We lease service robots to hotels and look after them ourselves. At night one porter often covers the whole house, so we need a self-driving delivery robot. It takes a meal or parcel from the lobby to the room, calls the guest, opens by itself and returns to its dock. It runs indoors on carpet, tile and lift sills, among guests who lean on things, and must be quiet at night.

Anyone beside or behind it must be able to stop it. After a shutdown, staff must be able to take out the order and roll the robot away. Our technicians work in corridors, without a lift. It is a mid-priced product: tooling may be spent where 2,000 a year repay it.

| Target | Value |
|---|---|
| Payload | 10 kg |
| Largest item (wide, deep, high) | 190 × 240 × 300 mm |
| Spilled drink held, on the level | 330 ml |
| Cargo floor above ground | at least 350 mm |
| Height | at most 1,100 mm |
| Circle it turns in | at most 600 mm |
| Mass, empty | at most 60 kg |
| Speed, clear level corridor | at least 1 m/s |
| Ramps, driving and parked | 7° |
| Lift sills | 10 mm |
| Work between charges | 8 h |
| Room the opening door takes ahead of the base | at most 200 mm |
| Push of the moving door | at most 40 N |
| Push at the top without rocking, parked | 50 N |
| Misuse | 150 N down on the open door, 150 N on a stop, 100 N on the upper side |
| Existing dock | contacts on the centre line, 77 and 103 mm above the floor; 29.2 V, 5 A |

# The design

**1. Loads from the corridor**

My mass budget is 47 kg. Adding up the pieces gives about 52 kg, so the load cases use 52, and 62 laden. I size for a 10° ramp, which leaves margin over 7°: the pull is 62 × 9.81 × sin 10° = 106 N. A budgeted average draw of 60 W makes 480 Wh for a shift.

**2. A round base under a square cabin**

A square base inside the 600 mm circle would be 424 mm wide, but the tyres alone span 435 mm. A drum of 490 mm holds them and turns within its own outline. The cabin starts round at the seam, 353 mm up, and becomes a rounded square, because a cargo box wastes a round plan. Battery and drive motors sit below the seam.

**3. Both drive wheels in one cradle**

Four castors and two rigid wheels would lose their grip. At the foot of a 10° ramp the castors touch 137 mm ahead of the wheels and 177 mm behind, which leaves the wheels 137 × 177 / 314 × sin 10° = 13.4 mm in the air. Separate sprung arms would cure that, but the robot would then lean sideways on its springs. One bent cradle of 5 mm steel lets both wheels rise together, so the robot keeps its whole 390 mm track.

- The cradle swings 6.5° each way, 15 mm at the wheels.
- Its hinge is 132 mm ahead of the wheels and only 32 mm high, so each newton of braking unloads them by just 32/132 = 0.24 N.
- Two springs of about 120 N give 2 × 120 × 98/132 = 178 N at the wheels. With the cradle's own weight they stand with about 265 N.

Direct-drive hub motors of 140 mm have no gears to hear at night. The ramp needs 106 × 0.07 / 2 = 3.7 N m from each, of 5 rated. At 980°/s they run at 1.2 m/s. Their spring brakes hold 2 × 6 / 0.07 = 171 N.

When the brakes close, a sprung pin catches the cradle. Past the 2.5 mm of play in its hole, the parked robot bears on its wheels and not on their springs.

**4. A door that steps aside**

A hinged leaf 310 mm wide would reach about 220 mm ahead of the base. A sliding one can't turn the cabin's corner. I carry the leaf on a parallelogram of 194 mm links. It stays parallel, reaches 144 mm ahead and ends 307 mm to the side.

The worm motor's 5 N m peak gives 5 / 0.194 = 26 N along the leaf's path. A friction clutch slips at 6 N m, or 31 N, if someone forces the door. The arms are 20 × 8 mm steel and curve round the jamb to leave fingers 25 mm. The weakest piece is the 12 mm steel rod that they are welded to. If one arm takes all 150 N and the leaf's own 20, the rod bends with 170 N × 194 mm / 170 mm³ = 194 MPa, under the steel's 235.

A sprung bolt locks the door with or without power. A key in the right side lifts it by cable; without power, staff then pull the door open against the clutch with a suction cup.

**5. Plates, posts and skins**

The load runs through a 6 mm steel base plate, posts, two decks, and a cabin frame of two 6 mm aluminium plates on four 20 mm square uprights. In steel, those cabin plates would weigh nearly three times as much. The covers carry themselves, some light units and a guest's push.

The liner is a moulded tub with a loose tray. It slides out through the door and bares the rear panel's screws.

**6. Stopping it, and moving it afterwards**

A wide red paddle at the rear and a red button on top each open both stop loops, which cuts the wheel and door motors while the computers stay on. Beside the switch, a blow on the paddle lands on its steel bracket. A key switch opens the brakes for pushing, and the robot shuts down with a tenth of its charge kept for that.

A safety edge stands 8 mm proud all round, but for 140 mm in the middle of the rear, where it would keep the charging contacts off the dock. Its ends stay 2 mm short of the contacts' faces. Lidar and depth camera see farther, and seven cliff sensors find stairs. The robot reverses at 0.1 m/s at most: the edge switches in 3 mm and the robot stops in 4.5 more, where 0.2 m/s would take about 20. Even at 0.1 m/s only 0.5 of the 8 mm is to spare, so the stop must be measured, and the edge made deeper if it takes longer. A leg in the gap still meets the bare skirt; how to feel it there is to be worked out.

**7. Supply and leads**

A bought 25.6 V, 20 Ah lithium iron phosphate pack holds 512 Wh and recharges in about 4 h at 5 A. Servo driver, computers and sensors are bought too. The screen's computer has Wi-Fi and 4G to call the guest; the calling itself isn't shown here and is to be tested. Three boards are our own.

Motor leads leave the hollow axles in loops. One floating connector joins base and cabin. Sprung contacts feed the shut door, so no lead flexes with it; the switches that the leaf must get will need one that does.

**Making 2,000 a year**

- Large covers: injection-moulded ABS, PC-ABS for the top, 3 mm thick, 3.5 for the tall side shells, with 1° of draft on most deep walls. Thermoforming would save tooling but can't form the lugs and bosses inside. Lug holes are drilled afterwards, which spares slides.
- Plates and brackets: laser cut, bent and tapped; steel is zinc plated or powder coated. Bush seats are reamed after bending.
- Posts and uprights: bar, cut and tapped at both ends.
- Seals: die-cut foam. Flat windows: cut acrylic.

**Assembly and service**

1. Fit castors, cliff sensors and posts to the base plate, then the finished cradle and its latch.
2. Add driver, contactor, fuses, board shelf and battery.
3. Add the lidar deck, slot wall, top deck and brow.
4. Build the cabin aside: frame, rear panel, liner, door, head plate, drive, shells and top.
5. Lower the cabin on two pins and bolt it from under the lidar deck.
6. Close rim, skirts and hatches.

Most service is done with the robot on its wheels. The battery leaves through the front hatch, and the base's boards are behind the rear one. A hub motor comes off outward, but only with rim and skirts off. Their screws are reached from below and the rim is a closed ring, so for that job the robot must be raised on blocks. Rim and skirts must instead be screwed on from outside and come off sideways, with the rim and its safety edge split; how to unload the wheel is to be worked out.

**Check against the brief**

| Target | Verdict |
|---|---|
| Payload 10 kg | to be tested |
| Item | met: tray floor 214 × 264 mm, about 340 mm high |
| Spill | met: about 0.49 l |
| Cargo floor | met: 410 mm |
| Height | met: 963 mm |
| Turning circle | met: about 510 mm, and about 570 with the wider drum |
| Mass | about 52 kg by sum, and about 58 with the wider drum (about 3 kg) and the 30 Ah pack (2.6 kg), which need stronger wheel springs to keep the grip; the safety scanner, the cradle's clamp and the door's switches must fit in the 2 kg then left; to be weighed |
| Speed | met: 1.2 m/s |
| Ramps | torque and brakes met; grip to be tested |
| Sill | missed from a standstill: laden, it asks about 160 N and the tyres pull 151 at a friction of 0.5, and the drive wheels need a friction of tan 31° = 0.6 to climb the edge themselves, so it needs a rolling start; if stopped there, it backs off for one, to be tested at the 0.1 m/s that it keeps between lift doors; if that fails, larger castors and grippier tyres must follow |
| 8 h | missed: 512 × 0.9 / 60 = 7.7 h with the pushing reserve kept; a 30 Ah pack, even worn to 80%, gives 768 × 0.8 × 0.9 / 60 = 9.2 h, but charges for 6 h, and the wider drum and the front hatch must make room for it. By their ratings the electronics take about 45 W, and the open brakes and latch 28 more, before motors and losses, so the real average must be measured before the pack is chosen |
| Door reach | met: 144 mm |
| Door push | missed: 26 N along the leaf's path, 31 at the clutch, but straight ahead the links press harder as they near their foremost point: 26 / sin 40° = 40 N at 40° from it, then more. The leaf's skin must float on switches, with a moving lead, that turn it back before that |
| Parked push | missed: it tips only at 510 × 0.137 / 0.963 = 73 N, but from little more than 30 N it rocks within the play of the cradle's pin, which a clamp without play must replace |
| Misuse | to be tested: by sum the door's rod is at about four fifths of its yield, and 100 N on the side is about where the robot starts to rock; wheels 30 mm farther out, in a wider drum, make it 510 × 0.225 / 0.963 = 119 N |
| Dock | met: 77 and 103 mm |
| Noise | to be tested |
| Price | not costed |

Trade-offs, some still open:

- While driving, the springs carry part of the weight, so a push of little more than 30 N at the top lifts a pair of castors. How far a leaning guest can then tip it, and what shorter travel or damper the cradle needs against that, is to be worked out.
- The safety edge protects only at 0.1 m/s, and not down a ramp: on 10° the laden robot stops from 0.2 m/s in 60 mm, so from 0.1 in 60 / 4 = 15 at best, and the edge has 5 left. So it never backs down a slope of more than 3°, but turns round first. Above 0.1 m/s, and down ramps, the sensors must see the person, so the lidar must become a dearer, safety-rated scanner that cuts the drives. It must look out at most 200 mm above the floor, not through the slot 328 mm up, to find someone lying there; room for it ahead of the battery is to be worked out.
- Parked facing down a 10° ramp, the tyres need a friction of about 0.44: a dry floor.
- With a dead battery, the brakes open only with 24 V on the charging contacts, so a portable pack for the porter must come with each robot, as must the door's suction cup; neither is in the model yet.
- The open leaf stands about 210 mm out beside the base.

The model below has none of the changes that are still to be made or worked out, and they all hold up its release.

design.py (build123d, millimetres) builds the pieces and their assembly, and ends with product, the parts list, where each made piece names the folder of its shop programs. Its other words: bodies: what moves as one, the first standing still; joins: how the copies of a body hold; joints: a tree, each at 0 in the pose drawn; stops: copies that meet at the end of a range; loops: pins that close a linkage; rolls: how it runs on the floor; springs: their two ends; cables: drawn only; order: each copy with the way it comes from, and how far; show: about six seconds of the product at work; along: threaded on before the wire is fixed; carries: the load of its use; yearly: how many are made in a year; spec: the ratings, loads, sizes and flows of such a product; drives: what moves each axis; tools: tool points with their payload. Part 1 of 5:

FILE: design.py
"""Hotel room-service delivery robot. The front is toward -y, its left side at +x."""

import functools
import math

from build123d import *


# ---------------------------------------------------------------- covers
WALL = 3  # of all mouldings
SHELL_WALL = 3.5  # of the two tall side shells
DRAFT = 1  # degrees
SHUT_OFF = 3.5  # degrees to the pull, where the halves of a mould shut on each other
CORNER_R, ROOT_R = WALL / 2, WALL / 4  # inside a moulding: between two walls; at the root of a rib, boss or step
SPLIT = 0.25  # half of the seam between two shells
PLAY = 0.7  # round a hatch or panel
FAR = 400  # beyond the robot's side
BOSS_D, BOSS_PILOT, BOSS_CLEAR = 7.5, 2.7, 4  # for 3.5 mm tapping screws
LUG_W, LUG_T, LUG_TIP, LUG_SEAT = 20, 3, 9, 8  # lugs that hold the shells; each plate ends LUG_SEAT behind the screw
LUG_DRAFT, LUG_LEAD_IN = 0.55, 1  # degrees; at the tip
LUG_FLOAT, FLOAT_HOLE = 1, 6  # the tall shells' upper lugs may rise or sink on their shoulder screws

BASE_R, SEAM_R = 245, 228
SKIRT_Z, CREASE_Z, SEAM_Z = 45, 252, 353
SKIRT_TAPER = 0.2  # its wall thickens toward the foot, where the groove of the blue ring thins it
RING_Z, RING_H, RING_T = 54, 14, 1  # the blue ring
RIM_Z, RIM_R, RIM_T = 20, 238.5, 4  # the dark bottom rim
EDGE_Z, EDGE_H, EDGE_R, EDGE_ARC = 22, 21, 253, 328  # the safety edge; it is open at the rear, where its ends stay 2 short of the charging contacts' faces
EDGE_NOTCH, EDGE_LEAD_X = 3, 20  # half width and place of the notch for the edge's lead
RIM_POST_R, RIM_POST_STEP, RIM_POST_L, RIM_CUP = 224, 57, 60, 21  # five posts under the base plate back the rim: radius, degrees apart, length; the cup round each screw
SLOT_Z0, SLOT_Z1, SLOT_END = 316, 339, 52  # the lidar's slot
SLOT_BLEND_R, SLOT_BLEND, SLOT_BLEND_ARC = 80, 2, 10  # the blend round its ends: radius, depth, degrees behind the side seam
SKIRT_RIBS, RIB_ARC, RIB_ROOT_R = (111, 225), 136, 0.6  # heights; degrees that ribs and beads span; the radius at their roots
FRONT_HATCH = (86, 125, 292, 8)  # half width, bottom, top, corner
REAR_HATCH = (150, 118, 305, 15)
HATCH_LEDGE, HATCH_WALL = 7, 2.5  # the ledge that a hatch lies on; the wall round its rebate
FRONT_SCREWS, FRONT_SEAT = [(-76, 281), (76, 281)], -220  # x and z; y of their seats
REAR_STUDS, REAR_SEAT = [(x, z) for x in (-134, 134) for z in (134, 289)], 182  # ball studs that pull out of rubber sockets
STUD_SOCKET, SOCKET_LIP = (5, 8, 11), 1.5  # bore, groove and outside; its lips
STUD_BALL, STUD_COLLAR, STUD_THREAD = 6.2, 2, 6.5
STUD_Y = REAR_SEAT + SOCKET_LIP + STUD_COLLAR
SEAT_D = 12
REAR_SCREW, REAR_SCREW_SEAT = (0, 307), 228  # a screw in the finger scoop locks the rear hatch: x and z; y of its seat
DOCK_WINDOW = (67, 154, 182, 5)
KEY_Z, KEY_Y, KEY_HOLE = 134, 244, 16.2  # the key switch, in a 16 mm panel hole
CONTACT_Z, CONTACT_W, CONTACT_H = (77, 103), 26, 8
CONTACT_T, CONTACT_SEAT, CONTACT_PITCH = 1, 231, 46
TERMINAL_X, TERMINAL_T, TERMINAL_L = 36, 0.75, 15  # the lead's own screw in the contact's tail; its ring terminal
FLAP, FLAP_R = (45, 312, 353), 236  # the upright pad under the stop paddle
SCOOP = (25, 296, 318, 8)  # the finger scoop under it, by which the rear hatch is pulled off

# z, half width, reach to the front and to the rear, fullness of the front and of the rear (2 is round)
CABIN_ROWS = [
    (346, 229, 229, 229, 2.0, 2.0),
    (420, 213, 214, 212, 2.5, 2.4),
    (494, 196, 199, 195, 3.6, 3.4),
    (568, 185, 190, 184, 5.6, 5.0),
    (642, 181, 186, 180, 7.5, 6.4),
    (716, 183, 185, 180, 8.0, 6.6),
    (790, 188, 184, 182, 8.0, 6.5),
    (864, 195, 184, 184, 8.0, 6.3),
    (938, 202, 184, 186, 8.0, 6.0),
]
CROWN = 0.1  # share of an ellipse in each section, which keeps the sides from going flat
ROOF_Z, ROOF_KINK, ROOF_SLOPE = 930, 66, math.tan(math.radians(13))
DOOR_X, DOOR_Z0, DOOR_Z1, DOOR_CORNER, DOOR_GAP = 157, 375, 853, 12, 2
LIGHT_Z, LIGHT_H, LIGHT_T = 640, 22, 2  # the waist light
LIGHT_END_X = 148  # it ends square beside the rear panel, with room for its gate
LED_W, LED_T, LED_DEPTH = 10, 2, 5  # its strips
DOOR_LED_X = 147  # their groove ends here, so that the door's edge stays thin and clears the jamb
EYE_W, EYE_H, EYE_Y, EYE_LENS = 84, 42, -184, 14  # the waist window
VISOR = [(-52, 844), (52, 844), (61, 871), (-61, 871)]
VISOR_Y = -184
TONGUE_X, TONGUE_W, TONGUE_Z = 46, 16, 858  # two tongues of the top cover carry it
PANEL_Z, PANEL_BACK = 432, 158  # the rear panel's foot and open back
PANEL_FOOT_Y, PANEL_TOP_Y = 218, 188
PANEL_HALF, PANEL_LEAN = 149, 18  # half width at its back; slope of its sides
PANEL_FIELD, PANEL_SUNK, PANEL_EDGE = (123, 458, 896, 4), 2, 3  # its sunk, bevelled field; the radius of its long edges
PANEL_SEAM = (1, 0.6)  # under its top band: width and depth
PANEL_HOLE_AT, PANEL_HOLE_D = (191, 452), 4  # y and z, low in each side
PADDLE = [(-46, 354.5, 5), (46, 354.5, 5), (30, 413, 14), (-30, 413, 14)]
PADDLE_RISE, PADDLE_BACK = 8, 196  # pushed home, its rim is 1 short of the bracket, which takes a blow beside the switch
PADDLE_WALL, PADDLE_EDGE = 2.5, 3
FINGER_W = 24  # the notch over it, through which a finger hooks behind its face and pulls it out
SHELL_RIBS = (-45, 75)
LINTEL_Z, LINTEL = 860, [(55, -172), (200, -142)]  # the rib behind the strip over the door: height, inner edge

LID_RIM, LID_TOP, LID_OVER = 8, 961, 1
LID_SLOPE = 16
LID_CROWN = (110, -114, 138, 8)  # half width, front, rear and corner of the flat facets
SCREEN_W, SCREEN_L, SCREEN_T, SCREEN_Y = 204, 130, 7, -20
CATCH_D, CATCH_T, CATCH_AT, SCREEN_BACK_T = 12, 2, (55, 40), 5  # four magnets hold the screen by the steel case behind its glass; a suction cup lifts it off the cover's screws
GASKET_W, GASKET_T, GASKET_INSET = 5, 3, 1  # soft foam, squeezed by a third down to the magnets' height
PUCK_D, PUCK_Y, PUCK_T = 54, 103, 4
GRILLE_AT, GRILLE_PITCH, GRILLE_D = (134, 106), 9, 3
READER = [(132, -62, 4), (170, -72, 4), (170, -8, 4), (132, -18, 4)]
TOP_STOP_AT, TOP_STOP_HEAD, TOP_STOP_WELL = (-142, 10, 931), (24, 17, 8), 28  # the red button: its seat; its head across, over the seat and high; its well
LID_POSTS, LID_SEAT = [(x, y) for x in (-80, 80) for y in (-65, 25)], 897
SPEAKER_Z = 930

POD_AT, POD_TILT, POD_SLOPE = (192, -5, 840), 5.4, 0.28
POD_ROWS = [(0, 61, 63, -85), (2.5, 55, 61, -80), (9, 50, 55, -77), (38, 47, 21, -76), (43, 46, 14, -75), (45, 43, 8, -72)]  # out, half width, top, bottom
POD_EDGE = 3  # the radius on both sides of its sloping face
POD_LAND = 1  # its flared foot ends in a land, not in a feather edge
POD_SLOT = (16, 37, -3)  # from, to, top
POD_LENS = (72, 24)
POD_SCREWS, POD_BOSS, POD_PILOT = [(-34, 12), (34, 30)], 8.5, 3.5  # for 4.2 mm tapping screws
POD_EYE = -22
POD_RIBS = (-20, 0, 20)  # behind its outer lip

# ---------------------------------------------------------------- base frame
SHEET, DECK_T = 2, 3  # light brackets; decks and loaded brackets
CLEAR = {3: 3.4, 4: 4.5, 5: 5.5, 6: 6.6}  # clearance holes, ISO 273 medium
TAP_DRILL = {3: 2.5, 4: 3.3, 5: 4.2, 6: 5, 8: 6.8}
CLINCH_NUTS = {3: (4.2, 6.3, 1.5), 4: (5.4, 7.9, 2)}  # self-clinching nuts: hole, across, high
GROMMET_HOLE = 20
PLATE_Z, PLATE_T, PLATE_R = 100, 6, 238
PLATE_TOP = PLATE_Z + PLATE_T
PLATE_NOTCH = (45, 208)  # half width and y of its inner edge, behind the charging contacts
LIDAR_DECK_Z, LIDAR_DECK_R, DECK_GAP = 309, 228, 30
LIDAR_DECK_TOP = LIDAR_DECK_Z + DECK_T
TOP_DECK_Z, TOP_DECK_R = LIDAR_DECK_TOP + DECK_GAP, 223
TOP_DECK_TOP = TOP_DECK_Z + DECK_T
POST_AT, MID_POST_AT, POST_D, END_THREAD, END_RUN_OUT = (115, 165), (128, 42), 16, 14, 3
KEY_WAY = 14  # in the decks: a key reaches the shells' lower screws through the lidar's slot or the rear hatch
CABIN_BOLT_L = 60  # the cabin's bolts hang through the lidar deck, where a spanner reaches them through the hatches
DECK_NOTCH = (12, 211)  # half width and y of its inner edge, behind the rear hatch's screw
SKIRT_LUGS = [(-147, 169), (-72, 213), (72, 213), (147, 169)]  # their washers pass inside the bottom rim
BROW_SCREW_R, BROW_ANGLES = 214, (-170, -118, -62, -10)
BROW_HOLE = 4.5  # round M3 screws with 9 mm washers: it allows for the moulding's shrinkage
SLOT_WALL = [(-217, 41), (-44, -144), (44, -144), (217, 41)]  # its rear face
WALL_TAB, WALL_TABS = (16, 2.5, 1.5), (0.2, 0.85)  # width, length and lead-in; places along each wing
TAB_SLOT, WALL_PLAY = (WALL_TAB[0] + 1.2, DECK_T + 0.7), 0.6  # 0.9 and 0.4 of play are left after the powder coat, and 0.4 under the top deck
DECK_WINDOWS, DECK_WINDOW_D = [(0, -70), (0, 30), (40, 130)], 80

# ---------------------------------------------------------------- running gear
WHEEL_D, WHEEL_W, WHEEL_X = 140, 45, 195  # 5.5 inch hub motors
AXLE_D, AXLE_FLATS, AXLE_BORE, AXLE_OUT = 16, 12, 7.5, 15  # M16 x 1.5
BRAKE_D, BRAKE_L = 94, 16  # the spring brake of each
WHEEL_WELL = (143, 76)  # inner edge and half length; open outward, so that a motor comes off in place
# Both wheels sit in one cradle that trails from a hinge across the base. They rise and sink together, so the robot stands on their whole track;
# and the hinge lies as low as the ground clearance allows, so that each newton of braking takes only 0.24 N off them.
HINGE_Y, HINGE_Z, SWING = -132, 32, 6.5  # degrees each way, 15 at the wheels: the foot and the crest of a 10 degree ramp take 13.4
CRADLE_X, CRADLE_T, CRADLE_Z, CRADLE_Y, CRADLE_EYE = 150, 5, 33, (-58, 42), 12  # outer face, sheet, underside, ends of its web, radius round the hinge
CRADLE_BREAK = 0.3  # on its cut edges
HINGE_BUSH, PIVOT_BUSH = (10, 12, 7, 18), (8, 10, 5.5, 15)  # bore, outside, length and flange of plain bushes, ISO 3547
FLANGE_T, BUSH_GRIP = 1, 0.08  # their flanges; their oversize in an H7 hole
HINGE_BLOCK, BLOCK_PITCH, HINGE_PLAY = (20, 40, PLATE_Z - HINGE_Z + CRADLE_EYE), 24, 0.2
BLOCK_X = CRADLE_X + FLANGE_T + HINGE_PLAY + HINGE_BLOCK[0] / 2
# The wheels stand on the floor with 265 N together, and with 155 N at the foot of the ramp: the springs let go fast enough for a pitched body to fall back on its castors.
SPRING_AT, SPRING_D, SPRING_WIRE, SPRING_COILS, SPRING_FREE = (105, -34), 32, 3.2, 6, 78
SPRING_Z = CRADLE_Z + CRADLE_T
BUFFER_D, BUFFER_H, BUFFER_STUD = 20, 25, 10  # a pair in each spring seats it, and ends the way up
DROOP_Y, DROOP_D, DROOP_L, DROOP_PAD = -11, 12, 20, (16, 5)  # a peg on each ear of the cradle lands on a rubber pad, and ends the way down
DROOP_X = CRADLE_X - CRADLE_T - DROOP_L
DROOP_Z = HINGE_Z + (PLATE_TOP + DROOP_PAD[1] + DROOP_D / 2 - HINGE_Z + (DROOP_Y - HINGE_Y) * math.sin(math.radians(SWING))) / math.cos(math.radians(SWING))
LATCH_AT, LATCH, LATCH_NOSE, LATCH_EARS = (110, 23), (40, 20, 20), 31, 19  # between its screws; its case, and how far this reaches toward the ear
LATCH_PIN, LATCH_HOLE, LATCH_BITE, LATCH_STROKE = 8, 13, 4.5, 7  # the wide hole allows for 2 mm of uneven floor
LATCH_Z = PLATE_TOP + LATCH[2] / 2
CASTOR_AT, CASTOR_D, CASTOR_W, CASTOR_TRAIL = (75, 157), 75, 25, 20  # as far out as they can swing inside the rim
CASTOR_PLATE, CASTOR_PITCH, CASTOR_T = 60, 48, 2.5

# ---------------------------------------------------------------- base electrics
BATTERY = (74, -165, 35, 105)  # half width, front, rear, height
BATTERY_Z = PLATE_TOP + SHEET
BATTERY_TOP = BATTERY_Z + BATTERY[3]
BATTERY_POLES = {"plus": (-55, -150), "minus": (55, -150), "bus": (-35, -150)}  # behind the front hatch
STRAP_HALF, STRAP_FOOT, PAD_T, PAD_SQUEEZED = 20, 22, 6, 4
STRAP_Z, STRAP_TONGUE, STRAP_TONGUE_HALF = BATTERY_TOP + PAD_SQUEEZED, 8, 12  # its rear end only tucks into a slot
STRAP_SCREWS, BACKSTOP_SCREWS = ([(x, y) for x in (-10, 10)] for y in (BATTERY[1] - 15, BATTERY[2] + 15))
DRIVER_AT, DRIVER, DRIVER_HOLES = (0, 118), (126, 97, 31), (69, 30)
DRIVER_PLUGS = {"left": (35, 95), "right": (-35, 95), "left brake": (18, 95), "right brake": (-18, 95), "plus": (54, 100), "minus": (54, 82), "bus": (-54, 100),
                "latch": (35, 80), "release": (-54, 82)}
RELAY_AT, FUSE_AT, RELAY, FUSE, RELAY_EARS, STUD_X = (163, 95), (-163, 95), (44, 36, 30), (44, 22, 22), 29, 14
STUD_COVER, STUD_COVER_T, STUD_COVER_HOLE = 14, 1.5, 10  # height, wall and cable holes of the covers over their studs
SMALL_FUSE_AT, SMALL_FUSE, SMALL_FUSE_EARS = (130, 127), (24, 12, 20), 17  # the precharge lead's fuse, beside the contactor's stud
SHELF_X, SHELF_Y, SHELF_Z, SHELF_FOOT = 79, (66, 190), 185, 105
SHELF_SCREWS = [(x, y) for x in (-98, 98) for y in (80, 152)]
SHELF_LEADS = (100, 160)  # y and z of the holes in its legs
SHELF_CLIPS = (178, 165)  # y and z of the clips on its legs, which keep the rear leads out of the docking sensor's view
PLATE_LEADS = [(-35, 52), (35, 52), (0, -205)]
BOARD_T, BOARD_GAP, BOARD_EDGE = 1.6, 8, 5
POWER_AT, POWER_BOARD = (0, 99), (140, 66)
MOTION_AT, MOTION_BOARD = (0, 163), (140, 54)
POWER_PLUGS = {"battery": (-48, -26), "computer": (15, -26), "coil": (35, -26), "precharge": (50, -26), "trunk": (-44, 26), "release": (-27, 26), "key": (-12, 26), "charge": (14, 26), "motion": (40, 26)}
MOTION_PLUGS = {"trunk": (-50, -21), "driver": (-38, -21), "battery": (-26, -21), "rear right cliff": (-12, -21), "rear left cliff": (0, -21), "power": (20, -21), "computer": (46, -21),
                "right cliff": (-54, 21), "front right cliff": (-42, 21), "front light": (-31, 21), "rear light": (-21, 21), "rear cliff": (-10, 21),
                "dock": (12, 21), "edge": (26, 21.5), "front left cliff": (42, 21), "left cliff": (54, 21)}
COMPUTER_AT, COMPUTER, COMPUTER_HOLES = (0, 40), (140, 100, 42), (78, 30)
COMPUTER_PORTS = {"trunk": (-45, 73), "lidar": (-15, 73), "power": (15, 73), "motion": (45, 73)}
LIDAR_AT, LIDAR, LIDAR_D, LIDAR_HOLES = (0, -188), (66, 66, 42), 56, (41, 15)
DOCK_EYE, DOCK_EYE_Y, DOCK_EYE_HOLES, DOCK_EYE_FEET = (126, 22, 22), 179, 56, 5
CLIFFS = {"front right cliff": (-32, -218), "front left cliff": (32, -218), "right cliff": (-190, -98), "left cliff": (190, -98), "rear cliff": (0, 192),
          "rear right cliff": (-178, 125), "rear left cliff": (178, 125)}  # one of them passes an edge before any wheel, at any angle and either way
CLIFF, CLIFF_EARS, CLIFF_HOLE = (22, 20, 14), 16, 18
GLOW_Y, GLOW_L = 98, 160  # the strips that light the floor
SOCKET_H = 6

# ---------------------------------------------------------------- cabin frame
CABIN_T = 6  # its floor and head plate
FOOT_H, FEET_AT = 15, [(95, -75), (120, 78)]
PIN_AT, PIN_D, PIN_NOSE_D, PIN_NOSE_L = (90, 60), 12, 8, 10  # the pins that locate the cabin
PIN_SHOULDER, PIN_LEAD_IN = FOOT_H - 0.5, 2
TRUNK_AT, TRUNK_PLUG, TRUNK_EARS = (-62, 155), (26, 16), 20  # the connector between base and cabin
FLOOR_Z, FLOOR_R, FLOOR_BACK = TOP_DECK_TOP + FOOT_H, 219, 191
FLOOR_TOP = FLOOR_Z + CABIN_T
FLOOR_LUGS = [(188, -58), (135, 155)]  # over the lidar's slot, and over the rear hatch's opening
UPRIGHT, UPRIGHT_X, UPRIGHT_Y = 20, 148, (-10, 130)
SILL_LUG = (30, -210)  # holds each shell's strip under the door
HEAD_Z, HEAD = 799, (180, -168, 146, 55)  # the head plate: underside; half width, front, rear, corner
HEAD_TOP = HEAD_Z + CABIN_T
HEAD_LUGS = [(172, -3), (172, 105)]
HEAD_LEADS = [(-147, 100), (147, 100), (130, -85)]
RAIL_Z, RAIL_Y, RAIL_X, RAIL_H, RAIL_T, PANEL_BOSS_X = (490, 730), 180, 85, 24, 4, 60
CLIP_X, CLIP_D, CLIP_W, CLIP_T, CLIP_REACH = -40, 12, 10, 1.2, 14  # the P-clips that hold the trunk on the rails
LINER = (136, 410, 765, 20)  # the cargo opening
LINER_FRONT, LINER_BACK, LINER_LIP = -155.5, 140, 7
LINER_SCREWS = [(x, z) for x in (-115, 115) for z in RAIL_Z]
BEARER_X, BEARER_Y, BEARER_Z, BEARER_PAD = 95, (-30, 10), 405.4, 4.5
STOP_Z, STOP_Y, STOP_RISE, STOP_HEAD, STOP_TRAVEL = 386, 191, 27, 30, 4
STOP_SCREWS = [(-23, 174), (23, 174)]
GUIDE_X, GUIDE_Z, GUIDE_D, GUIDE_L, GUIDE_TIP, GUIDE_Y = 28, 381, 5, 70, 217, 152  # two pins lead the paddle in both walls of the bracket, so that a blow on its edge can't cock it
FASCIA_X, FASCIA_Y, FASCIA_Z = 130, -148, 874
FASCIA_SCREWS = [(-90, -160), (90, -160)]
CAMERA, CAMERA_HOLES = (64, 18, 14), 22
USB_SOCKET, USB_WAY, USB_PLUG_L = (8.4, 2.6, 6.5), (16, 11, 3), 18  # USB-C: the socket; the slot that passes its plug's 12.35 x 6.5 overmould; that one's length
CAMERA_TILT, TAB_Z, TAB_HALF, TAB_REACH, TAB_L = 38, 850, 34, 27, 37  # it looks down from a tab of the fascia, and sees the floor from 0.3 to 5 m ahead of the skirt
CABIN_AT, CABIN_BOARD = (0, -30), (130, 64)
CABIN_PLUGS = {"shut": (-48, -26), "open": (-36, -26), "motor": (-8, -26), "lock": (8, -26), "door": (23, -26), "pod": (37, -26), "left light": (48, -26),
               "right light": (-49, 26), "top stop": (-35, 26), "stop": (-16.75, 26), "trunk": (3, 26), "computer": (23.25, 26)}
TABLET_AT, TABLET, TABLET_HOLES = (0, 90), (120, 84, 24), (66, 30)  # the screen's computer
TABLET_PORTS = {"camera": (-45, 60), "screen": (-15, 60), "power": (20, 60), "pod": (45, 60), "trunk": (-45, 120), "antenna": (0, PUCK_Y), "speaker": (45, 120)}

# ---------------------------------------------------------------- door
DOOR_SWING = 120
CRANK_AT, LEAF_AT, LINK_STEP = Vector(-153, -120), Vector(40, -140), Vector(68, 28)  # pivots of the parallelogram
FOLLOWER_AT, GUIDE_PIN_AT = CRANK_AT + LINK_STEP, LEAF_AT + LINK_STEP
LINK_L = (LEAF_AT - CRANK_AT).length
LINK_ANGLE = math.degrees(math.atan2((LEAF_AT - CRANK_AT).Y, (LEAF_AT - CRANK_AT).X))
ARM_T, ARM_W, ARM_HUB, LINK_T, FOLLOWER_W = 8, 20, 26, 6, 16
OVERRUN, SPACER_R, SPACER_D, SPACER_L = 1, 36, 12, 10  # degrees past open and radius at which the follower's tail meets its stop, out of reach; the stop
# The arms and the follower curve round the jamb, and leave a finger 25 mm through the whole swing.
ARM_NECK = [(-8, 70), (60, 70), (120, 0)]
FOLLOWER_TAIL, FOLLOWER_NECK = 40, [(56, 0), (84, 25), (118, 25), (146, 0)]
ARM_Z = (381, 775)
CARRIER_Y, CARRIER_X, CARRIER_LIP = -162, 146, -144  # the door's inner panel
CARRIER_Z0, CARRIER_Z1 = ARM_Z[0] + ARM_T + FLANGE_T, ARM_Z[1] + ARM_T + FLANGE_T + DECK_T
FOLLOWER_Z, FOLLOWER_SPACER = CARRIER_Z1 + FLANGE_T, 4.5  # the spacer keeps it down under the head plate
LOCK_R, LOCK, LOCK_EARS, LOCK_HOLE = 160, (26, 26, 42), 19, 14  # along the follower link; the solenoid's case
BOLT, BOLT_BITE, BOLT_LIFT, BOLT_PLAY = 9, 5, 7, 0.5  # its square bolt drops in front of the link
BOLT_HEAD = (BOLT, 15, 6)
RELEASE_AT, RELEASE, RELEASE_EARS, RELEASE_Z = (-160, 45), (30, 24, 36), 19, 829  # without power, a key in the right side lifts the bolt by a Bowden cable
RELEASE_NOSE, RELEASE_HOLE, RELEASE_TURN = 16, 19, 90  # its nose is flush with the shell, which floats round it
PADS_AT, DOOR_CONTACT, DOOR_CONTACT_HOLES, CONTACT_PIN = (130, -146), (26, 12, 8), 8, 3  # sprung contacts feed the shut door, so that no lead has to move
PINS_AT = (PADS_AT[0], PADS_AT[1] + DOOR_CONTACT[1] + CONTACT_PIN)
DOOR_BOSSES = [(x, z) for x in (-110, 110) for z in (440, 590, 745)]
SCANNER, SCANNER_HOLES = (50, 22), 18
JUNCTION_AT, JUNCTION = (0, 700), (36, 14, 10)  # it shares out the door's lead
SEAL_T, SEAL_W, SEAL_INSET = 5, 5, 1  # soft open-cell foam: 30% of squeeze take 10 N, half of what the motor gives
ROD_D, ROD_Z, JOURNAL_Z, ROD_TOP = 12, FLOOR_TOP + FLANGE_T, HEAD_Z - FLANGE_T - 1, 826
JOURNAL_D, SHAFT_FLAT = 7.95, 3
FLAG_Z, FLAG_R, FLAG_BLADE = 811, 22, 20
DOOR_EYES, DOOR_EYE_R = (65, 115), 38  # directions of the two sensors; radius of their screws, about which each is set
LIMITER_Z, LIMITER_D, LIMITER_L, LIMITER_HUB = FLAG_Z + SHEET, 35, 28, (20, 9)  # the torque limiter; its hubs, across and long
LIMITER_SCREWS = (LIMITER_HUB[1] / 2, LIMITER_L - LIMITER_HUB[1] / 2)
MOTOR_Z, MOTOR_LEG, MOTOR_Y = 846, -124, (-142, -76)
MOTOR_HOLES = [(x, y) for x in (-35, 13) for y in (-15, 15)]  # of the 58 x 40 worm gear motor
MOTOR_FEET = [(-107, -130), (-107, -88)]

UP = (Align.CENTER, Align.CENTER, Align.MIN)
DOWN = (Align.CENTER, Align.CENTER, Align.MAX)


def tan(degrees):
    return math.tan(math.radians(degrees))


def polar(r, degrees):
    return Vector(r * math.cos(math.radians(degrees)), r * math.sin(math.radians(degrees)))


def outline(corners):
    """A face through corners (u, v), or (u, v, radius) where one is rounded."""
    with BuildSketch() as face:
        Polygon(*[c[:2] for c in corners], align=None)
        for c in corners:
            if len(c) > 2:
                fillet(face.vertices().sort_by_distance((c[0], c[1], 0))[0], c[2])
    return face.sketch


def field(sizes, more=0):
    """A rounded rectangle (half width, bottom, top, corner), larger by more all round."""
    half, low, high, corner = sizes
    with BuildSketch() as face:
        with Locations((0, (low + high) / 2)):
            RectangleRounded(2 * (half + more), high - low + 2 * more, max(corner + more, 1))
    return face.sketch


def grown(face, more):
    with BuildSketch() as larger:
        add(face)
        offset(amount=more, kind=Kind.INTERSECTION)
    return larger.sketch


def oval(width, height, at):
    with BuildSketch() as face:
        with Locations(at):
            Ellipse(width / 2, height / 2)
    return face.sketch


def prism(face, axis, start, end, taper=0):
    """The face drawn out along "x" (it is given in y, z), "y" (in x, z) or "z" (in x, y)."""
    plane = {"x": Plane.YZ.offset(start), "y": Plane.XZ.offset(-start), "z": Plane.XY.offset(start)}[axis]
    with BuildPart() as solid:
        with BuildSketch(plane):
            add(face)
        extrude(amount=(end - start) * (-1 if axis == "y" else 1), taper=taper)
    return solid.part


def block(x=(-FAR, FAR), y=(-FAR, FAR), z=(-FAR, 3 * FAR)):
    return Solid.make_box(*(abs(b - a) for a, b in (x, y, z)), Plane((min(x), min(y), min(z))))


def peg(at, way, d, length, draft=0):
    """A cylinder of diameter d from at along way, widening by draft."""
    plane = Plane(at, z_dir=way)
    return Solid.make_cone(d / 2, d / 2 + length * tan(draft), length, plane) if draft else Solid.make_cylinder(d / 2, length, plane)


def boss(at, way, d=BOSS_D, pilot=BOSS_PILOT, draft=0):
    """A screw boss from its tip back into a wall."""
    return peg(at, way, d, 60, DRAFT / 2).cut(peg(at, way, pilot, 60, -draft))


def lug(at, way, up, reach=60):
    """A lug that points along way, on (up = 1) or under (-1) a plate. Its hole is drilled after moulding."""
    seat = Plane(at, x_dir=way, z_dir=(0, 0, up))
    with BuildPart() as tab:
        with BuildSketch(seat):
            half = LUG_W / 2
            Polygon((LUG_TIP, -half), (LUG_TIP, half), (-reach, half + reach / 20), (-reach, -half - reach / 20), align=None)
        extrude(amount=2 * LUG_T, both=True)
        with BuildSketch(Plane(at, x_dir=way, z_dir=-seat.y_dir)):  # drafted, except under the washer
            nose, root = [(u, (u + LUG_SEAT / 2) * tan(LUG_DRAFT)) for u in (LUG_TIP - 3 * LUG_LEAD_IN, -reach)]
            Polygon(nose, (LUG_TIP, LUG_LEAD_IN), (LUG_TIP, LUG_T), (-LUG_SEAT, LUG_T), (-reach, LUG_T + reach * tan(LUG_DRAFT)), root, align=None)
        extrude(amount=LUG_W, both=True, mode=Mode.INTERSECT)
    return tab.part


def inside_corners(part, angle=45):
    """The edges at which two faces of the part meet in a hollow corner, sharper than angle."""
    sides = {}
    for face in part.faces():
        for edge in face.edges():
            sides.setdefault(edge, []).append(face)

    def hollow(edge, a, b):
        out, other = a.normal_at(edge @ 0.5), b.normal_at(edge @ 0.5)
        return out.get_angle(other) > angle and out.cross(other).dot(edge % 0.5) < 0

    return ShapeList(edge for edge, faces in sides.items() if len(faces) == 2 and hollow(edge, *faces))


def drilled(moulding, drills):
    """A moulding with the holes that are drilled in it afterwards, each (at, way, diameter, depth)."""
    with BuildPart() as piece:
        add(moulding)
        add([peg(*drill) for drill in drills], mode=Mode.SUBTRACT)
    return piece.part


def turned(profile):
    """The profile (radius, z) revolved about z."""
    with BuildPart() as solid:
        with BuildSketch(Plane.XZ):
            add(outline(profile))
        revolve()
    return solid.part


# ================================================================ base covers
def drum_r(z):
    return BASE_R - max(z - CREASE_Z, 0) * (BASE_R - SEAM_R) / (SEAM_Z - CREASE_Z)


@functools.cache
def drum(inset=0):
    """The base's outer body, smaller by inset."""
    return turned([(0, -20), (BASE_R - inset, -20), (BASE_R - inset, CREASE_Z), (drum_r(480) - inset, 480), (0, 480)])


def ring_rib(z, reach, side):
    """A tapered rib inside a skirt; it ends short of the seam."""
    tip = drum_r(z) - WALL - reach
    foot = lambda up, sunk=0.05: (drum_r(z + up) - WALL - SKIRT_TAPER * max(CREASE_Z - z, 0) / (CREASE_Z - SKIRT_Z) + sunk, z + up)
    with BuildPart() as rib:
        with BuildSketch(Plane.XZ.rotated((0, 0, side * 90 - RIB_ARC / 2))):
            add(outline([foot(2, 1), foot(2), (*foot(0.85), RIB_ROOT_R), (tip, z + 0.6), (tip, z - 0.6), (*foot(-0.85), RIB_ROOT_R), foot(-2), foot(-2, 1)]))
        revolve(revolution_arc=RIB_ARC)
    return rib.part


def skirt_wall(top):
    """The skirt's section below its top edge, with the groove of the blue ring."""
    inner, groove = BASE_R - WALL, BASE_R - RING_T
    return turned([(BASE_R, SKIRT_Z), (BASE_R, RING_Z - 0.4), (groove, RING_Z - 0.1), (groove, RING_Z + RING_H + 0.1), (BASE_R, RING_Z + RING_H + 0.4),
                   (BASE_R, CREASE_Z), *top, (inner, CREASE_Z), (inner - SKIRT_TAPER, SKIRT_Z)])


def hatch_hole(hatch, corners):
    """The opening behind a hatch, cut back at the corners that carry its screws."""
    half, low, high, _ = hatch
    x, z0, z1 = half - HATCH_LEDGE, low + HATCH_LEDGE, high - HATCH_LEDGE
    c0, c1 = corners
    return outline([(c0 - x, z0), (x - c0, z0), (x, z0 + c0), (x, z1 - c1), (x - c1, z1), (c1 - x, z1), (-x, z1 - c1), (-x, z0 + c0)])


def skirt(side, top, hatch, corners, fixings, seat):
    """Half a skirt, the front one at side -1, with the rebate of its hatch and its four lugs."""
    out = (0, side, 0)
    roots = lambda part: inside_corners(part).filter_by_position(Axis.Z, RING_Z + RING_H + 1, SEAM_Z)
    with BuildPart() as half:
        add(skirt_wall(top))
        add(block(y=(side * SPLIT, side * FAR)), mode=Mode.INTERSECT)
        add((drum(WALL / 2) & prism(field(hatch, PLAY + HATCH_WALL), "y", side * 100, side * FAR)) - drum(2 * WALL))
        for x, y in SKIRT_LUGS:
            add(lug((x, side * y, PLATE_Z), (0, -side, 0), -1) & drum(WALL / 2))
        fillet(roots(half.part), ROOT_R)
        for x, z in fixings:
            add(peg((x, seat - side * WALL, z), out, SEAT_D + 5, 40, DRAFT) & drum(WALL / 2))
        fillet(roots(half.part), ROOT_R)
        add(prism(field(hatch, PLAY), "y", side * 100, side * FAR) - drum(WALL + 0.4), mode=Mode.SUBTRACT)
        fillet(roots(half.part), ROOT_R)
        for z in (SKIRT_Z + 2, SKIRT_Z + 7.1):  # two beads catch the lip of the bottom rim
            add(ring_rib(z, BASE_R - WALL - RIM_R - 0.3, side))
        rebate = prism(field(hatch, PLAY + WALL / 2), "y", side * 100, side * FAR) - drum(1.5 * WALL)
        for z, reach in zip(SKIRT_RIBS, (3, 6)):
            add(ring_rib(z, reach, side) - rebate)
        add(ring_rib(LIDAR_DECK_Z - 2.4, 8, side) - rebate)  # hooks under the lidar deck, so that the top edge can't be pulled out
        add(prism(hatch_hole(hatch, corners), "y", side * 100, side * FAR), mode=Mode.SUBTRACT)
        for x, z in fixings:
            add(peg((x, seat, z), out, SEAT_D, 40, DRAFT), mode=Mode.SUBTRACT)
    return half.part


def skirt_drills(side):
    return [((x, side * y, PLATE_Z - LUG_T), (0, 0, 1), CLEAR[5], LUG_T + 1) for x, y in SKIRT_LUGS]


def front_skirt():
    r = drum_r(SLOT_Z0)
    top = [(drum_r(SLOT_Z0 - 4), SLOT_Z0 - 4), (r - 3, SLOT_Z0), (r - 11, SLOT_Z0 - 0.6), (r - 11, SLOT_Z0 - 2.2), (r - 5, SLOT_Z0 - 2.8), (drum_r(SLOT_Z0 - 5) - WALL, SLOT_Z0 - 5)]
    with BuildPart() as front:
        add(skirt(-1, top, FRONT_HATCH, (6, 30), FRONT_SCREWS, FRONT_SEAT))
        for x, z in FRONT_SCREWS:
            add(peg((x, FRONT_SEAT + 13, z), (0, -1, 0), BOSS_D, 11, DRAFT))
            add(peg((x, FRONT_SEAT, z), (0, 1, 0), BOSS_PILOT, 14), mode=Mode.SUBTRACT)
    return front.part


def make_front_skirt():
    return drilled(front_skirt(), skirt_drills(-1))


def slot_end():
    """The lidar's slot where it runs on into the rear skirt."""
    return prism(outline([(-10, SLOT_Z0 - 0.3), (SLOT_END, SLOT_Z0 + 0.8, 9), (SLOT_END, SLOT_Z1 - 0.8, 9), (-10, SLOT_Z1 + 0.3)]), "x", -FAR, FAR)


def slot_blends():
    """The shallow blends round both ends of the lidar's slot."""
    z = (SLOT_Z0 + SLOT_Z1) / 2
    middle = Vector(drum_r(z), z) + Vector(SEAM_Z - CREASE_Z, BASE_R - SEAM_R).normalized() * (SLOT_BLEND_R - SLOT_BLEND)
    with BuildPart() as blend:
        with BuildSketch(Plane.XZ):
            with Locations(middle):
                Circle(SLOT_BLEND_R)
        revolve(revolution_arc=SLOT_BLEND_ARC)
        with Locations(Rot(0, 0, SLOT_BLEND_ARC) * Pos(middle.X, 0, middle.Y) * Rot(90, 0, 0)):
            Sphere(SLOT_BLEND_R)
    return [blend.part, blend.part.mirror(Plane.YZ)]


def flap_body(inset=0):
    """The pad under the stop paddle, or the room behind it."""
    half, low, high = FLAP
    face = outline([(inset - half, low + inset, 6 - inset), (half - inset, low + inset, 6 - inset), (half - inset, high - inset), (inset - half, high - inset)])
    return prism(face, "y", SEAM_R - 15, FLAP_R + 5, DRAFT) & peg((0, 0, 0), (0, 0, 1), 2 * (FLAP_R - inset), FAR)


def scoop(more=0):
    """The finger scoop, or the wall round it."""
    return prism(field(SCOOP, more), "y", SEAM_R - 15, FAR, -DRAFT) - drum(WALL + 0.4 + 0.85 * more)


def screw_seat(x, z, seat):
    """A sunk seat with a boss behind it, in the scoop of the skirt that is open."""
    add(peg((x, seat - WALL, z), (0, 1, 0), SEAT_D + 5, 10, DRAFT) & drum(WALL + 1))
    add(peg((x, seat - 13, z), (0, 1, 0), BOSS_D, 11, DRAFT))
    add([peg((x, seat, z), (0, 1, 0), SEAT_D, 20, DRAFT), peg((x, seat, z), (0, -1, 0), BOSS_PILOT, 14)], mode=Mode.SUBTRACT)


def rear_skirt():
    top = [(SEAM_R, SEAM_Z), (SEAM_R - WALL, SEAM_Z)]
    with BuildPart() as rear:
        add(skirt(1, top, REAR_HATCH, (36, 36), REAR_STUDS, REAR_SEAT))
        add(ring_rib(TOP_DECK_TOP + 2, 7, 1))
        add(slot_end(), mode=Mode.SUBTRACT)
        add(slot_blends(), mode=Mode.SUBTRACT)
        add(flap_body() - drum(1))
        with BuildPart(mode=Mode.SUBTRACT) as room:
            add(flap_body(WALL))
            fillet(room.faces().sort_by(Axis.Y)[-1].edges(), ROOT_R)
        add(scoop(WALL) & peg((0, 0, REAR_HATCH[2]), (0, 0, 1), 2 * FLAP_R - WALL, FAR))
        add(scoop(), mode=Mode.SUBTRACT)
        add(peg((0, 200, KEY_Z), (0, 1, 0), 26, 60), mode=Mode.SUBTRACT)  # room for the key switch's nut
        screw_seat(*REAR_SCREW, REAR_SCREW_SEAT)
        for x, z in REAR_STUDS:
            add(peg((x, REAR_SEAT + 1, z), (0, -1, 0), STUD_SOCKET[1], 10), mode=Mode.SUBTRACT)
        for z in CONTACT_Z:
            for x in (-CONTACT_PITCH / 2, CONTACT_PITCH / 2):
                add(boss((x, CONTACT_SEAT, z), (0, 1, 0)) & drum(WALL / 2))
            add(prism(field((CONTACT_W / 2, z - CONTACT_H / 2, z + CONTACT_H / 2, 0), 0.6), "y", 200, FAR), mode=Mode.SUBTRACT)
    return rear.part


def make_rear_skirt():
    return drilled(rear_skirt(), skirt_drills(1))


BROW_SCREWS = [(polar(BROW_SCREW_R, angle).X, polar(BROW_SCREW_R, angle).Y) for angle in BROW_ANGLES]


def make_brow():
    r, inner, seat = drum_r(SLOT_Z1), SEAM_R - WALL, TOP_DECK_TOP
    with BuildPart() as brow:
        add(turned([(SEAM_R, SEAM_Z), (inner + 0.3, SEAM_Z), (inner, seat + LUG_T), (BROW_SCREW_R - 7, seat + LUG_T), (BROW_SCREW_R - 7, seat), (inner + 0.8, seat),
                    (r - 4, SLOT_Z1), (r - 2, SLOT_Z1), (drum_r(SLOT_Z1 + 2), SLOT_Z1 + 2)]))
        add(block(y=(-FAR, -SPLIT)), mode=Mode.INTERSECT)
        with BuildSketch(Plane.XY.offset(seat)):
            with Locations(*BROW_SCREWS):
                Circle(BROW_HOLE / 2)
            with Locations(*pair(*SILL_LUG)):
                Circle(KEY_WAY / 2)
        extrude(amount=LUG_T, mode=Mode.SUBTRACT)
    return brow.part


def hatch(side, sizes):
    return (drum() & prism(field(sizes), "y", side * 100, side * FAR)) - drum(WALL)


def screw_cup(x, z, seat):
    """The cup that sinks a screw's head in the hatch that is open."""
    side = math.copysign(1, seat)
    add(peg((x, seat, z), (0, side, 0), SEAT_D - 1, 20, DRAFT) & drum(WALL / 2))
    add(peg((x, seat + side * WALL, z), (0, side, 0), 7.2, 20, DRAFT), mode=Mode.SUBTRACT)
    add(peg((x, seat - side, z), (0, side, 0), BOSS_CLEAR, 20), mode=Mode.SUBTRACT)


def make_front_hatch():
    with BuildPart() as cover:
        add(hatch(-1, FRONT_HATCH))
        for x, z in FRONT_SCREWS:
            screw_cup(x, z, FRONT_SEAT)
    return cover.part


def make_rear_hatch():
    with BuildPart() as cover:
        add(hatch(1, REAR_HATCH))
        half = SEAT_D / 2 - 0.2
        add(hatch(1, (half, REAR_SCREW[1] - 2 * SEAT_D, REAR_SCREW[1] + half, half - 0.3)))  # the screw's ear
        screw_cup(*REAR_SCREW, REAR_SCREW_SEAT)
        for x, z in REAR_STUDS:
            add(boss((x, STUD_Y, z), (0, 1, 0)) & drum(WALL / 2))
        add(prism(field(DOCK_WINDOW), "y", 200, FAR), mode=Mode.SUBTRACT)
        add(peg((0, KEY_Y - WALL, KEY_Z), (0, 1, 0), 23, 2))  # flat seats for the key switch and its nut
        add(peg((0, KEY_Y, KEY_Z), (0, 1, 0), 19, 5), mode=Mode.SUBTRACT)
        add(peg((0, 200, KEY_Z), (0, 1, 0), KEY_HOLE, 60), mode=Mode.SUBTRACT)
    return cover.part


def rolled_strip(inner, thickness, height, angle):
    """A strip rolled about z, evenly to both sides of +y."""
    with BuildPart() as strip:
        with BuildSketch(Plane.XZ.rotated((0, 0, 90 - angle / 2))):
            with Locations((inner, 0)):
                Rectangle(thickness, height, align=(Align.MIN, Align.MIN))
        revolve(revolution_arc=angle)
    return strip.part


RING_STRIP = (BASE_R - RING_T + 0.05, RING_T, RING_H, 179.6)  # inner radius, thickness, height, angle
DOCK_PANE = (BASE_R - WALL - 2.05, 2, DOCK_WINDOW[2] - DOCK_WINDOW[1] + 8, 35)


def make_blue_ring():
    return rolled_strip(*RING_STRIP)


def make_dock_window():
    return rolled_strip(*DOCK_PANE)


RIM_LIP, RIM_TAPER = SKIRT_Z + 3, 0.6


def rim_r(z):
    return RIM_R - RIM_TAPER * (RIM_LIP - z) / (RIM_LIP - RIM_Z)


RIM_ANGLES, RIM_SEAT = [k * RIM_POST_STEP - 90 for k in range(-2, 3)], PLATE_Z - RIM_POST_L
RIM_POSTS = [(polar(RIM_POST_R, angle).X, polar(RIM_POST_R, angle).Y) for angle in RIM_ANGLES]


def rim_cups(wall):
    """The cups that the rim is screwed on by, open downward; with no wall, the room in them."""
    with BuildPart() as cups:
        with BuildSketch(Plane.XY.offset(RIM_Z)):
            for angle in RIM_ANGLES:
                with Locations(Location(polar(RIM_POST_R + RIM_CUP / 2, angle), angle)):
                    SlotCenterToCenter(RIM_CUP, RIM_CUP + 2 * wall)
        extrude(amount=RIM_SEAT - WALL + wall - RIM_Z, taper=DRAFT)
        add(peg((0, 0, RIM_Z), (0, 0, 1), 2 * (RIM_R - RIM_T) + wall, RIM_POST_L, -DRAFT), mode=Mode.INTERSECT)
    return cups.part


def make_bottom_rim():
    with BuildPart() as rim:
        add(turned([(rim_r(RIM_Z) - RIM_T, RIM_Z), (rim_r(RIM_Z), RIM_Z), (RIM_R, RIM_LIP), (RIM_R + 3, RIM_LIP), (RIM_R + 3, RIM_LIP + 3), (RIM_R - RIM_T, RIM_LIP + 3)]))
        add(rim_cups(WALL))
        add(rim_cups(0), mode=Mode.SUBTRACT)
        fillet(inside_corners(rim.part), ROOT_R)
        bore(CLEAR[6], on(RIM_POSTS, RIM_SEAT), (0, 0, -1))
        top = EDGE_Z + EDGE_H / 2 + EDGE_NOTCH
        with Locations((EDGE_LEAD_X, 0)):
            add(prism(outline([(-EDGE_NOTCH - 0.5, RIM_Z), (EDGE_NOTCH + 0.5, RIM_Z), (EDGE_NOTCH, top, 2), (-EDGE_NOTCH, top, 2)]), "y", -100, -FAR), mode=Mode.SUBTRACT)
    return rim.part


# ================================================================ cabin covers
def row_at(z):
    low, high = next((a, b) for a, b in zip(CABIN_ROWS, CABIN_ROWS[1:]) if z <= b[0] or b is CABIN_ROWS[-1])
    return tuple(u + (v - u) * (z - low[0]) / (high[0] - low[0]) for u, v in zip(low, high))


def skin_point(row, angle, inset=0):
    """The point of a section in that direction from its middle, moved in by inset."""
    z, half, front, rear, n_front, n_rear = row

    def at(degrees):
        way = polar(1, degrees)
        reach, n = (rear, n_rear) if way.Y > 0 else (front, n_front)
        u, v = abs(way.X / half), abs(way.Y / reach)
        return way * ((1 - CROWN) * (u ** n + v ** n) ** (-1 / n) + CROWN / math.hypot(u, v)) + Vector(0, 0, z)

    along = (at(angle + 0.1) - at(angle - 0.1)).normalized()
    return at(angle) + Vector(-along.Y, along.X) * inset


def skin_ring(row, inset):
    count = 56
    return Wire([Edge.make_spline([skin_point(row, 90 + 360 * k / count, inset) for k in range(count)], periodic=True, parameters=list(range(count + 1)))])


@functools.cache
def skin(inset=0):
    """The cabin's outer body, round at the seam and nearly square above, smaller by inset."""
    return Solid.make_loft([skin_ring(row, inset) for row in CABIN_ROWS])


@functools.cache
def waist_band(outer, inner, height):
    """A band round the waist, between two depths under the skin."""
    row = (LIGHT_Z - height / 2, *row_at(LIGHT_Z)[1:])
    return Solid.extrude(Face(skin_ring(row, outer), [skin_ring(row, inner)]), (0, 0, height))

def light_backing():
    return [waist_band(WALL / 2, LIGHT_T + WALL, LIGHT_H + 2 * WALL), waist_band(WALL + 1, LED_DEPTH + WALL, LED_W + 2 + 2 * WALL)]


def light_grooves():
    return [waist_band(-6, LIGHT_T, LIGHT_H), waist_band(-4, LED_DEPTH, LED_W + 2)]


def roof_z(y):
    return ROOF_Z - max(ROOF_KINK - y, 0) * ROOF_SLOPE


def under_roof():
    return prism(outline([(-FAR, SEAM_Z + 2 * SPLIT), (FAR, SEAM_Z + 2 * SPLIT), (FAR, ROOF_Z), (ROOF_KINK, ROOF_Z), (-FAR, roof_z(-FAR))]), "x", SPLIT, FAR)


def panel_y(z):
    return PANEL_FOOT_Y + (PANEL_TOP_Y - PANEL_FOOT_Y) * (z - PANEL_Z) / (ROOF_Z - PANEL_Z)


def panel_body(inset=0, back=PANEL_BACK, top=ROOF_Z):
    """The rear panel's outer body, smaller by inset."""
    half = lambda y: PANEL_HALF - inset / math.cos(math.radians(PANEL_LEAN)) - (y - PANEL_BACK) * tan(PANEL_LEAN)
    low, high, lean = PANEL_Z + inset, top - inset, tan(DRAFT)
    with BuildPart() as body:
        add(prism(outline([(-half(back), back), (half(back), back), (half(240), 240), (-half(240), 240)]), "z", 400, 1000))
        add(prism(outline([(back, low + (back - PANEL_BACK) * lean), (panel_y(low) - inset, low + (PANEL_FOOT_Y - PANEL_BACK) * lean, 8 - inset),
                           (panel_y(high) - inset, high - (PANEL_TOP_Y - PANEL_BACK) * lean), (back, high - (back - PANEL_BACK) * lean)]), "x", -FAR, FAR), mode=Mode.INTERSECT)
    return body.part


def panel_recess(depth, more=0):
    """The sunk field of the rear panel."""
    plane = Plane((0, panel_y(0) - depth, 0), x_dir=(-1, 0, 0), z_dir=(0, ROOF_Z - PANEL_Z, PANEL_FOOT_Y - PANEL_TOP_Y))
    return prism(field(PANEL_FIELD, more), "y", 100, FAR) & Solid.make_box(2 * FAR, 3 * FAR, 100, plane.shift_origin(plane.from_local_coords((-FAR, 0))))


def rear_panel():
    wide, deep = PANEL_SEAM
    with BuildPart() as panel:
        add(panel_body())
        fillet(panel.faces().sort_by(SortBy.AREA)[-2:].sort_by(Axis.Y)[-1].edges().sort_by(SortBy.LENGTH)[-2:], PANEL_EDGE)
        add(panel_body(WALL, PANEL_BACK - 5) - panel_recess(PANEL_SUNK + WALL, WALL - PANEL_SUNK / 2), mode=Mode.SUBTRACT)
        fillet(inside_corners(panel.part), CORNER_R)
        add(Solid.make_loft([panel_recess(depth, -depth).faces().sort_by(Axis.Y)[0].outer_wire() for depth in (-1, PANEL_SUNK)], ruled=True), mode=Mode.SUBTRACT)
        add(block(y=(panel_y(PANEL_FIELD[2]) - deep, FAR), z=(PANEL_FIELD[2] - wide / 2, PANEL_FIELD[2] + wide / 2)), mode=Mode.SUBTRACT)
        for x in (-PANEL_BOSS_X, PANEL_BOSS_X):
            for z in RAIL_Z:
                add(boss((x, RAIL_Y, z), (0, 1, 0)) - panel_recess(PANEL_SUNK + WALL / 2))
    return panel.part


def panel_drills():
    y, z = PANEL_HOLE_AT
    x, way = PANEL_HALF - (y - PANEL_BACK) * tan(PANEL_LEAN), polar(1, PANEL_LEAN)
    return [((side * x, y, z), (-side * way.X, -way.Y, 0), PANEL_HOLE_D, WALL + 1) for side in (-1, 1)]


def make_rear_panel():
    return drilled(rear_panel(), panel_drills())


DOOR_FIELD = (DOOR_X, DOOR_Z0, DOOR_Z1, DOOR_CORNER)
POD_PLANE = Plane(POD_AT, x_dir=(0, 1, 0), z_dir=(1, 0, -tan(POD_TILT)))
SIDE_LEAD = (100, LIGHT_Z)  # y and z of the hole for the light's lead
POD_PAD = 4  # flat pads for the screws' heads
POD_LEAD = (0, 15)  # hole for the pod's leads
POD_EYE_SCREWS = [(-14, POD_EYE + 12), (14, POD_EYE + 12)]


def shell_openings():
    """What the door, the visor, the rear panel and the stop paddle take out of the side shells."""
    paddle = [(x, z - (6 if z < STOP_Z else 0.5), r) for x, z, r in PADDLE]
    paddle.insert(3, (0, paddle[2][1] + paddle[2][0] * tan(SHUT_OFF)))  # the opening's top edge rises toward the finger notch
    return [
        prism(field(DOOR_FIELD), "y", -100, -FAR),
        block((-VISOR[2][0] - 1, VISOR[2][0] + 1), (-FAR, -100), (DOOR_Z1 - 20, 1000)),
        panel_body(-PLAY, 120, 1000),
        prism(grown(outline(paddle), 1.5), "y", 100, FAR),
        block((-FINGER_W / 2, FINGER_W / 2), (100, FAR), (STOP_Z, PANEL_Z + WALL)),  # finger notch
    ]


def shell_rib(y):
    return prism(outline([(140, y - 0.4), (240, y - 1.3), (240, y + 1.3), (140, y + 0.4)]), "z", FLOOR_Z + 20, HEAD_Z - 20)


def lintel_rib():
    (x0, _), (x1, _) = LINTEL
    wedge = outline([(x0, LINTEL_Z - 0.5), (x1, LINTEL_Z - 1.8), (x1, LINTEL_Z + 1.8), (x0, LINTEL_Z + 0.5)])
    return prism(wedge, "y", -100, -FAR) & prism(outline([*LINTEL, (x1, -FAR), (x0, -FAR)]), "z", DOOR_Z1, ROOF_Z)


@functools.cache
def side_shell():
    with BuildPart() as shell:
        add(skin() & under_roof())
        add(skin(SHELL_WALL), mode=Mode.SUBTRACT)
        for y in SHELL_RIBS:
            add((shell_rib(y) & skin(WALL / 2)) - skin(WALL + 8))
        for x, y in FLOOR_LUGS:
            add(lug((x, y, FLOOR_Z), (-1, 0, 0), -1) & skin(WALL / 2))
        for x, y in HEAD_LUGS:
            add(lug((x, y, HEAD_TOP + LUG_FLOAT), (-1, 0, 0), 1) & skin(WALL / 2))
        add(lug((*SILL_LUG, FLOOR_Z), (-1, 0, 0), -1, 110) & skin(WALL / 2))
        add(lintel_rib() & skin(WALL / 2))
        for band in light_backing():
            add(band & block(x=(100, FAR)))
        add(light_grooves(), mode=Mode.SUBTRACT)
        add(shell_openings(), mode=Mode.SUBTRACT)
        add(peg((150, *SIDE_LEAD), (1, 0, 0), 6, 60), mode=Mode.SUBTRACT)
    return shell.part


RELEASE_FACE = (-round(skin_point(row_at(RELEASE_Z), math.degrees(math.atan2(RELEASE_AT[1], row_at(RELEASE_Z)[1]))).X), RELEASE_AT[1], RELEASE_Z)


def shell_drills(side):
    return ([((side * x, y, FLOOR_Z - LUG_T), (0, 0, 1), CLEAR[4], LUG_T + 1) for x, y in [*FLOOR_LUGS, SILL_LUG]]
            + [((side * x, y, HEAD_TOP + LUG_FLOAT + LUG_T), (0, 0, -1), FLOAT_HOLE, LUG_T + 1) for x, y in HEAD_LUGS]
            + [(Vector(RELEASE_FACE) - Vector(2, 0), (1, 0, 0), RELEASE_HOLE, SHELL_WALL + 4)] * (side < 0))


def pod_section(half, top, bottom, out, edge=POD_EDGE):
    corners = [(-half, top - half * POD_SLOPE, out), (half, top + half * POD_SLOPE, out), (half, bottom + half, out), (0, bottom, out), (-half, bottom + half, out)]
    a, b, c, d, e = corners
    face = Face(Wire([Edge.make_line(a, b), Edge.make_line(b, c), Edge.make_three_point_arc(c, d, e), Edge.make_line(e, a)]))
    return face.fillet_2d(edge, face.vertices().sort_by(Axis.Y)[-2:]).outer_wire()


def left_shell():
    _, half, top, bottom = POD_ROWS[0]
    with BuildPart() as shell:
        add(side_shell())
        add(Solid.extrude(Face(pod_section(half + 0.5, top + 0.5, bottom - 0.5, 0)), (0, 0, 10)).moved(POD_PLANE.location), mode=Mode.SUBTRACT)  # the pod's flat seat
        for u, v in POD_SCREWS + POD_EYE_SCREWS:
            add(peg(POD_PLANE.from_local_coords((u, v, -POD_PAD)), POD_PLANE.z_dir, 10, WALL))
            add(peg(POD_PLANE.from_local_coords((u, v, -2)) - Vector(10, 0, 0), (1, 0, 0), 5 if (u, v) in POD_SCREWS else 4, 20), mode=Mode.SUBTRACT)
        add(peg(POD_PLANE.from_local_coords(POD_LEAD) - Vector(10, 0, 0), (1, 0, 0), 12, 20), mode=Mode.SUBTRACT)
    return shell.part


def make_left_shell():
    return drilled(left_shell(), shell_drills(1))


def make_right_shell():
    return drilled(mirror(side_shell(), Plane.YZ), shell_drills(-1))


def pod_body(inset=0):
    """The pod's outer body, or the room inside it."""
    rows = POD_ROWS
    if inset:
        (_, half, top, bottom), (out, half_out, top_out, bottom_out) = POD_ROWS[2:4]
        face = POD_ROWS[-1][0] - inset
        rows = [(-1, *POD_ROWS[0][1:]), (POD_ROWS[1][0] - inset / 3, *POD_ROWS[1][1:]), (POD_ROWS[2][0] - inset / 3, half, top, bottom), (face, half_out - 0.4, top_out - (face - out + inset / 3) * (top - top_out) / (out - POD_ROWS[2][0]), bottom_out + 0.2)]
    rings = [pod_section(half - inset, top - inset * 1.2, bottom + inset, out, max(POD_EDGE - inset, 1)) for out, half, top, bottom in rows]
    land = [] if inset else [pod_section(*POD_ROWS[0][1:], POD_LAND)]
    with BuildPart() as body:
        add(Solid.make_loft([rings[0], *land, *rings[1:4]], ruled=True))
        if not inset:
            add(Solid.make_loft(rings[3:]))  # the round shoulder
    return body.part.solid()


def pod_slot():
    low, high, top = POD_SLOT
    with BuildPart() as slot:
        with BuildSketch(Plane((0, top, 0), x_dir=(-POD_SLOPE, 1, 0), z_dir=(1, POD_SLOPE, 0))):
            add(outline([(0, low, 5), (0, high, 5), (-150, high + 1.5), (-150, low - 1.5)]))
        extrude(amount=200, both=True)
    return slot.part


def pod_lens_plane():
    """The middle of the pod's sloping face."""
    (z0, _, y0, _), (z1, _, y1, _) = POD_ROWS[2:4]
    along = Vector(1, POD_SLOPE, 0)
    return Plane((0, (y0 + y1) / 2, (z0 + z1) / 2), x_dir=along, z_dir=Vector(0, y1 - y0, z1 - z0).cross(along))


def pod_lens_face(more=0):
    (z0, _, y0, _), (z1, _, y1, _) = POD_ROWS[2:4]
    down = pod_lens_plane().to_local_coords(Vector(0, y1, z1))
    half, high = POD_LENS[0] / 2 + more, POD_LENS[1] / 2 + more
    skew = high * down.X / down.Y
    return outline([(-half - skew, -high, 1), (half - skew, -high, 1), (half + skew, high, 1), (-half + skew, high, 1)])


def pod_lens_cut(more, depth):
    return Solid.extrude(pod_lens_face(more).face().moved(pod_lens_plane().offset(-depth).location), (0, 0, 20))


def make_pod():
    with BuildPart() as pod:
        add(pod_body())
        add(pod_body(WALL), mode=Mode.SUBTRACT)
        for u, v in POD_SCREWS:
            add(boss((u, v, 0), (0, 0, 1), POD_BOSS, POD_PILOT, 0.6) & pod_body(WALL / 2))
        for u in POD_RIBS:
            add(prism(outline([(u - 0.6, POD_SLOT[1] + 0.5), (u + 0.6, POD_SLOT[1] + 0.5), (u + 0.9, POD_ROWS[-1][0]), (u - 0.9, POD_ROWS[-1][0])]), "y", -FAR, FAR) & pod_body(WALL / 2))
        add(pod_slot(), mode=Mode.SUBTRACT)
        add(pod_lens_cut(1.5, 1), mode=Mode.SUBTRACT)
        add(pod_lens_cut(-3, 5), mode=Mode.SUBTRACT)
    return pod.part


def make_pod_lens():
    return prism(pod_lens_face(), "z", 0, 1.5)


DOOR_LEADS = (-55, 55)  # holes for the light's leads


def door_face():
    with BuildSketch() as face:
        add(field(DOOR_FIELD, -DOOR_GAP))
        add(grown(outline(VISOR), DOOR_GAP), mode=Mode.SUBTRACT)
    return face.sketch


def eye_cut(more, y):
    return prism(oval(EYE_W + 2 * more, EYE_H + 2 * more, (0, LIGHT_Z)), "y", y, -FAR)
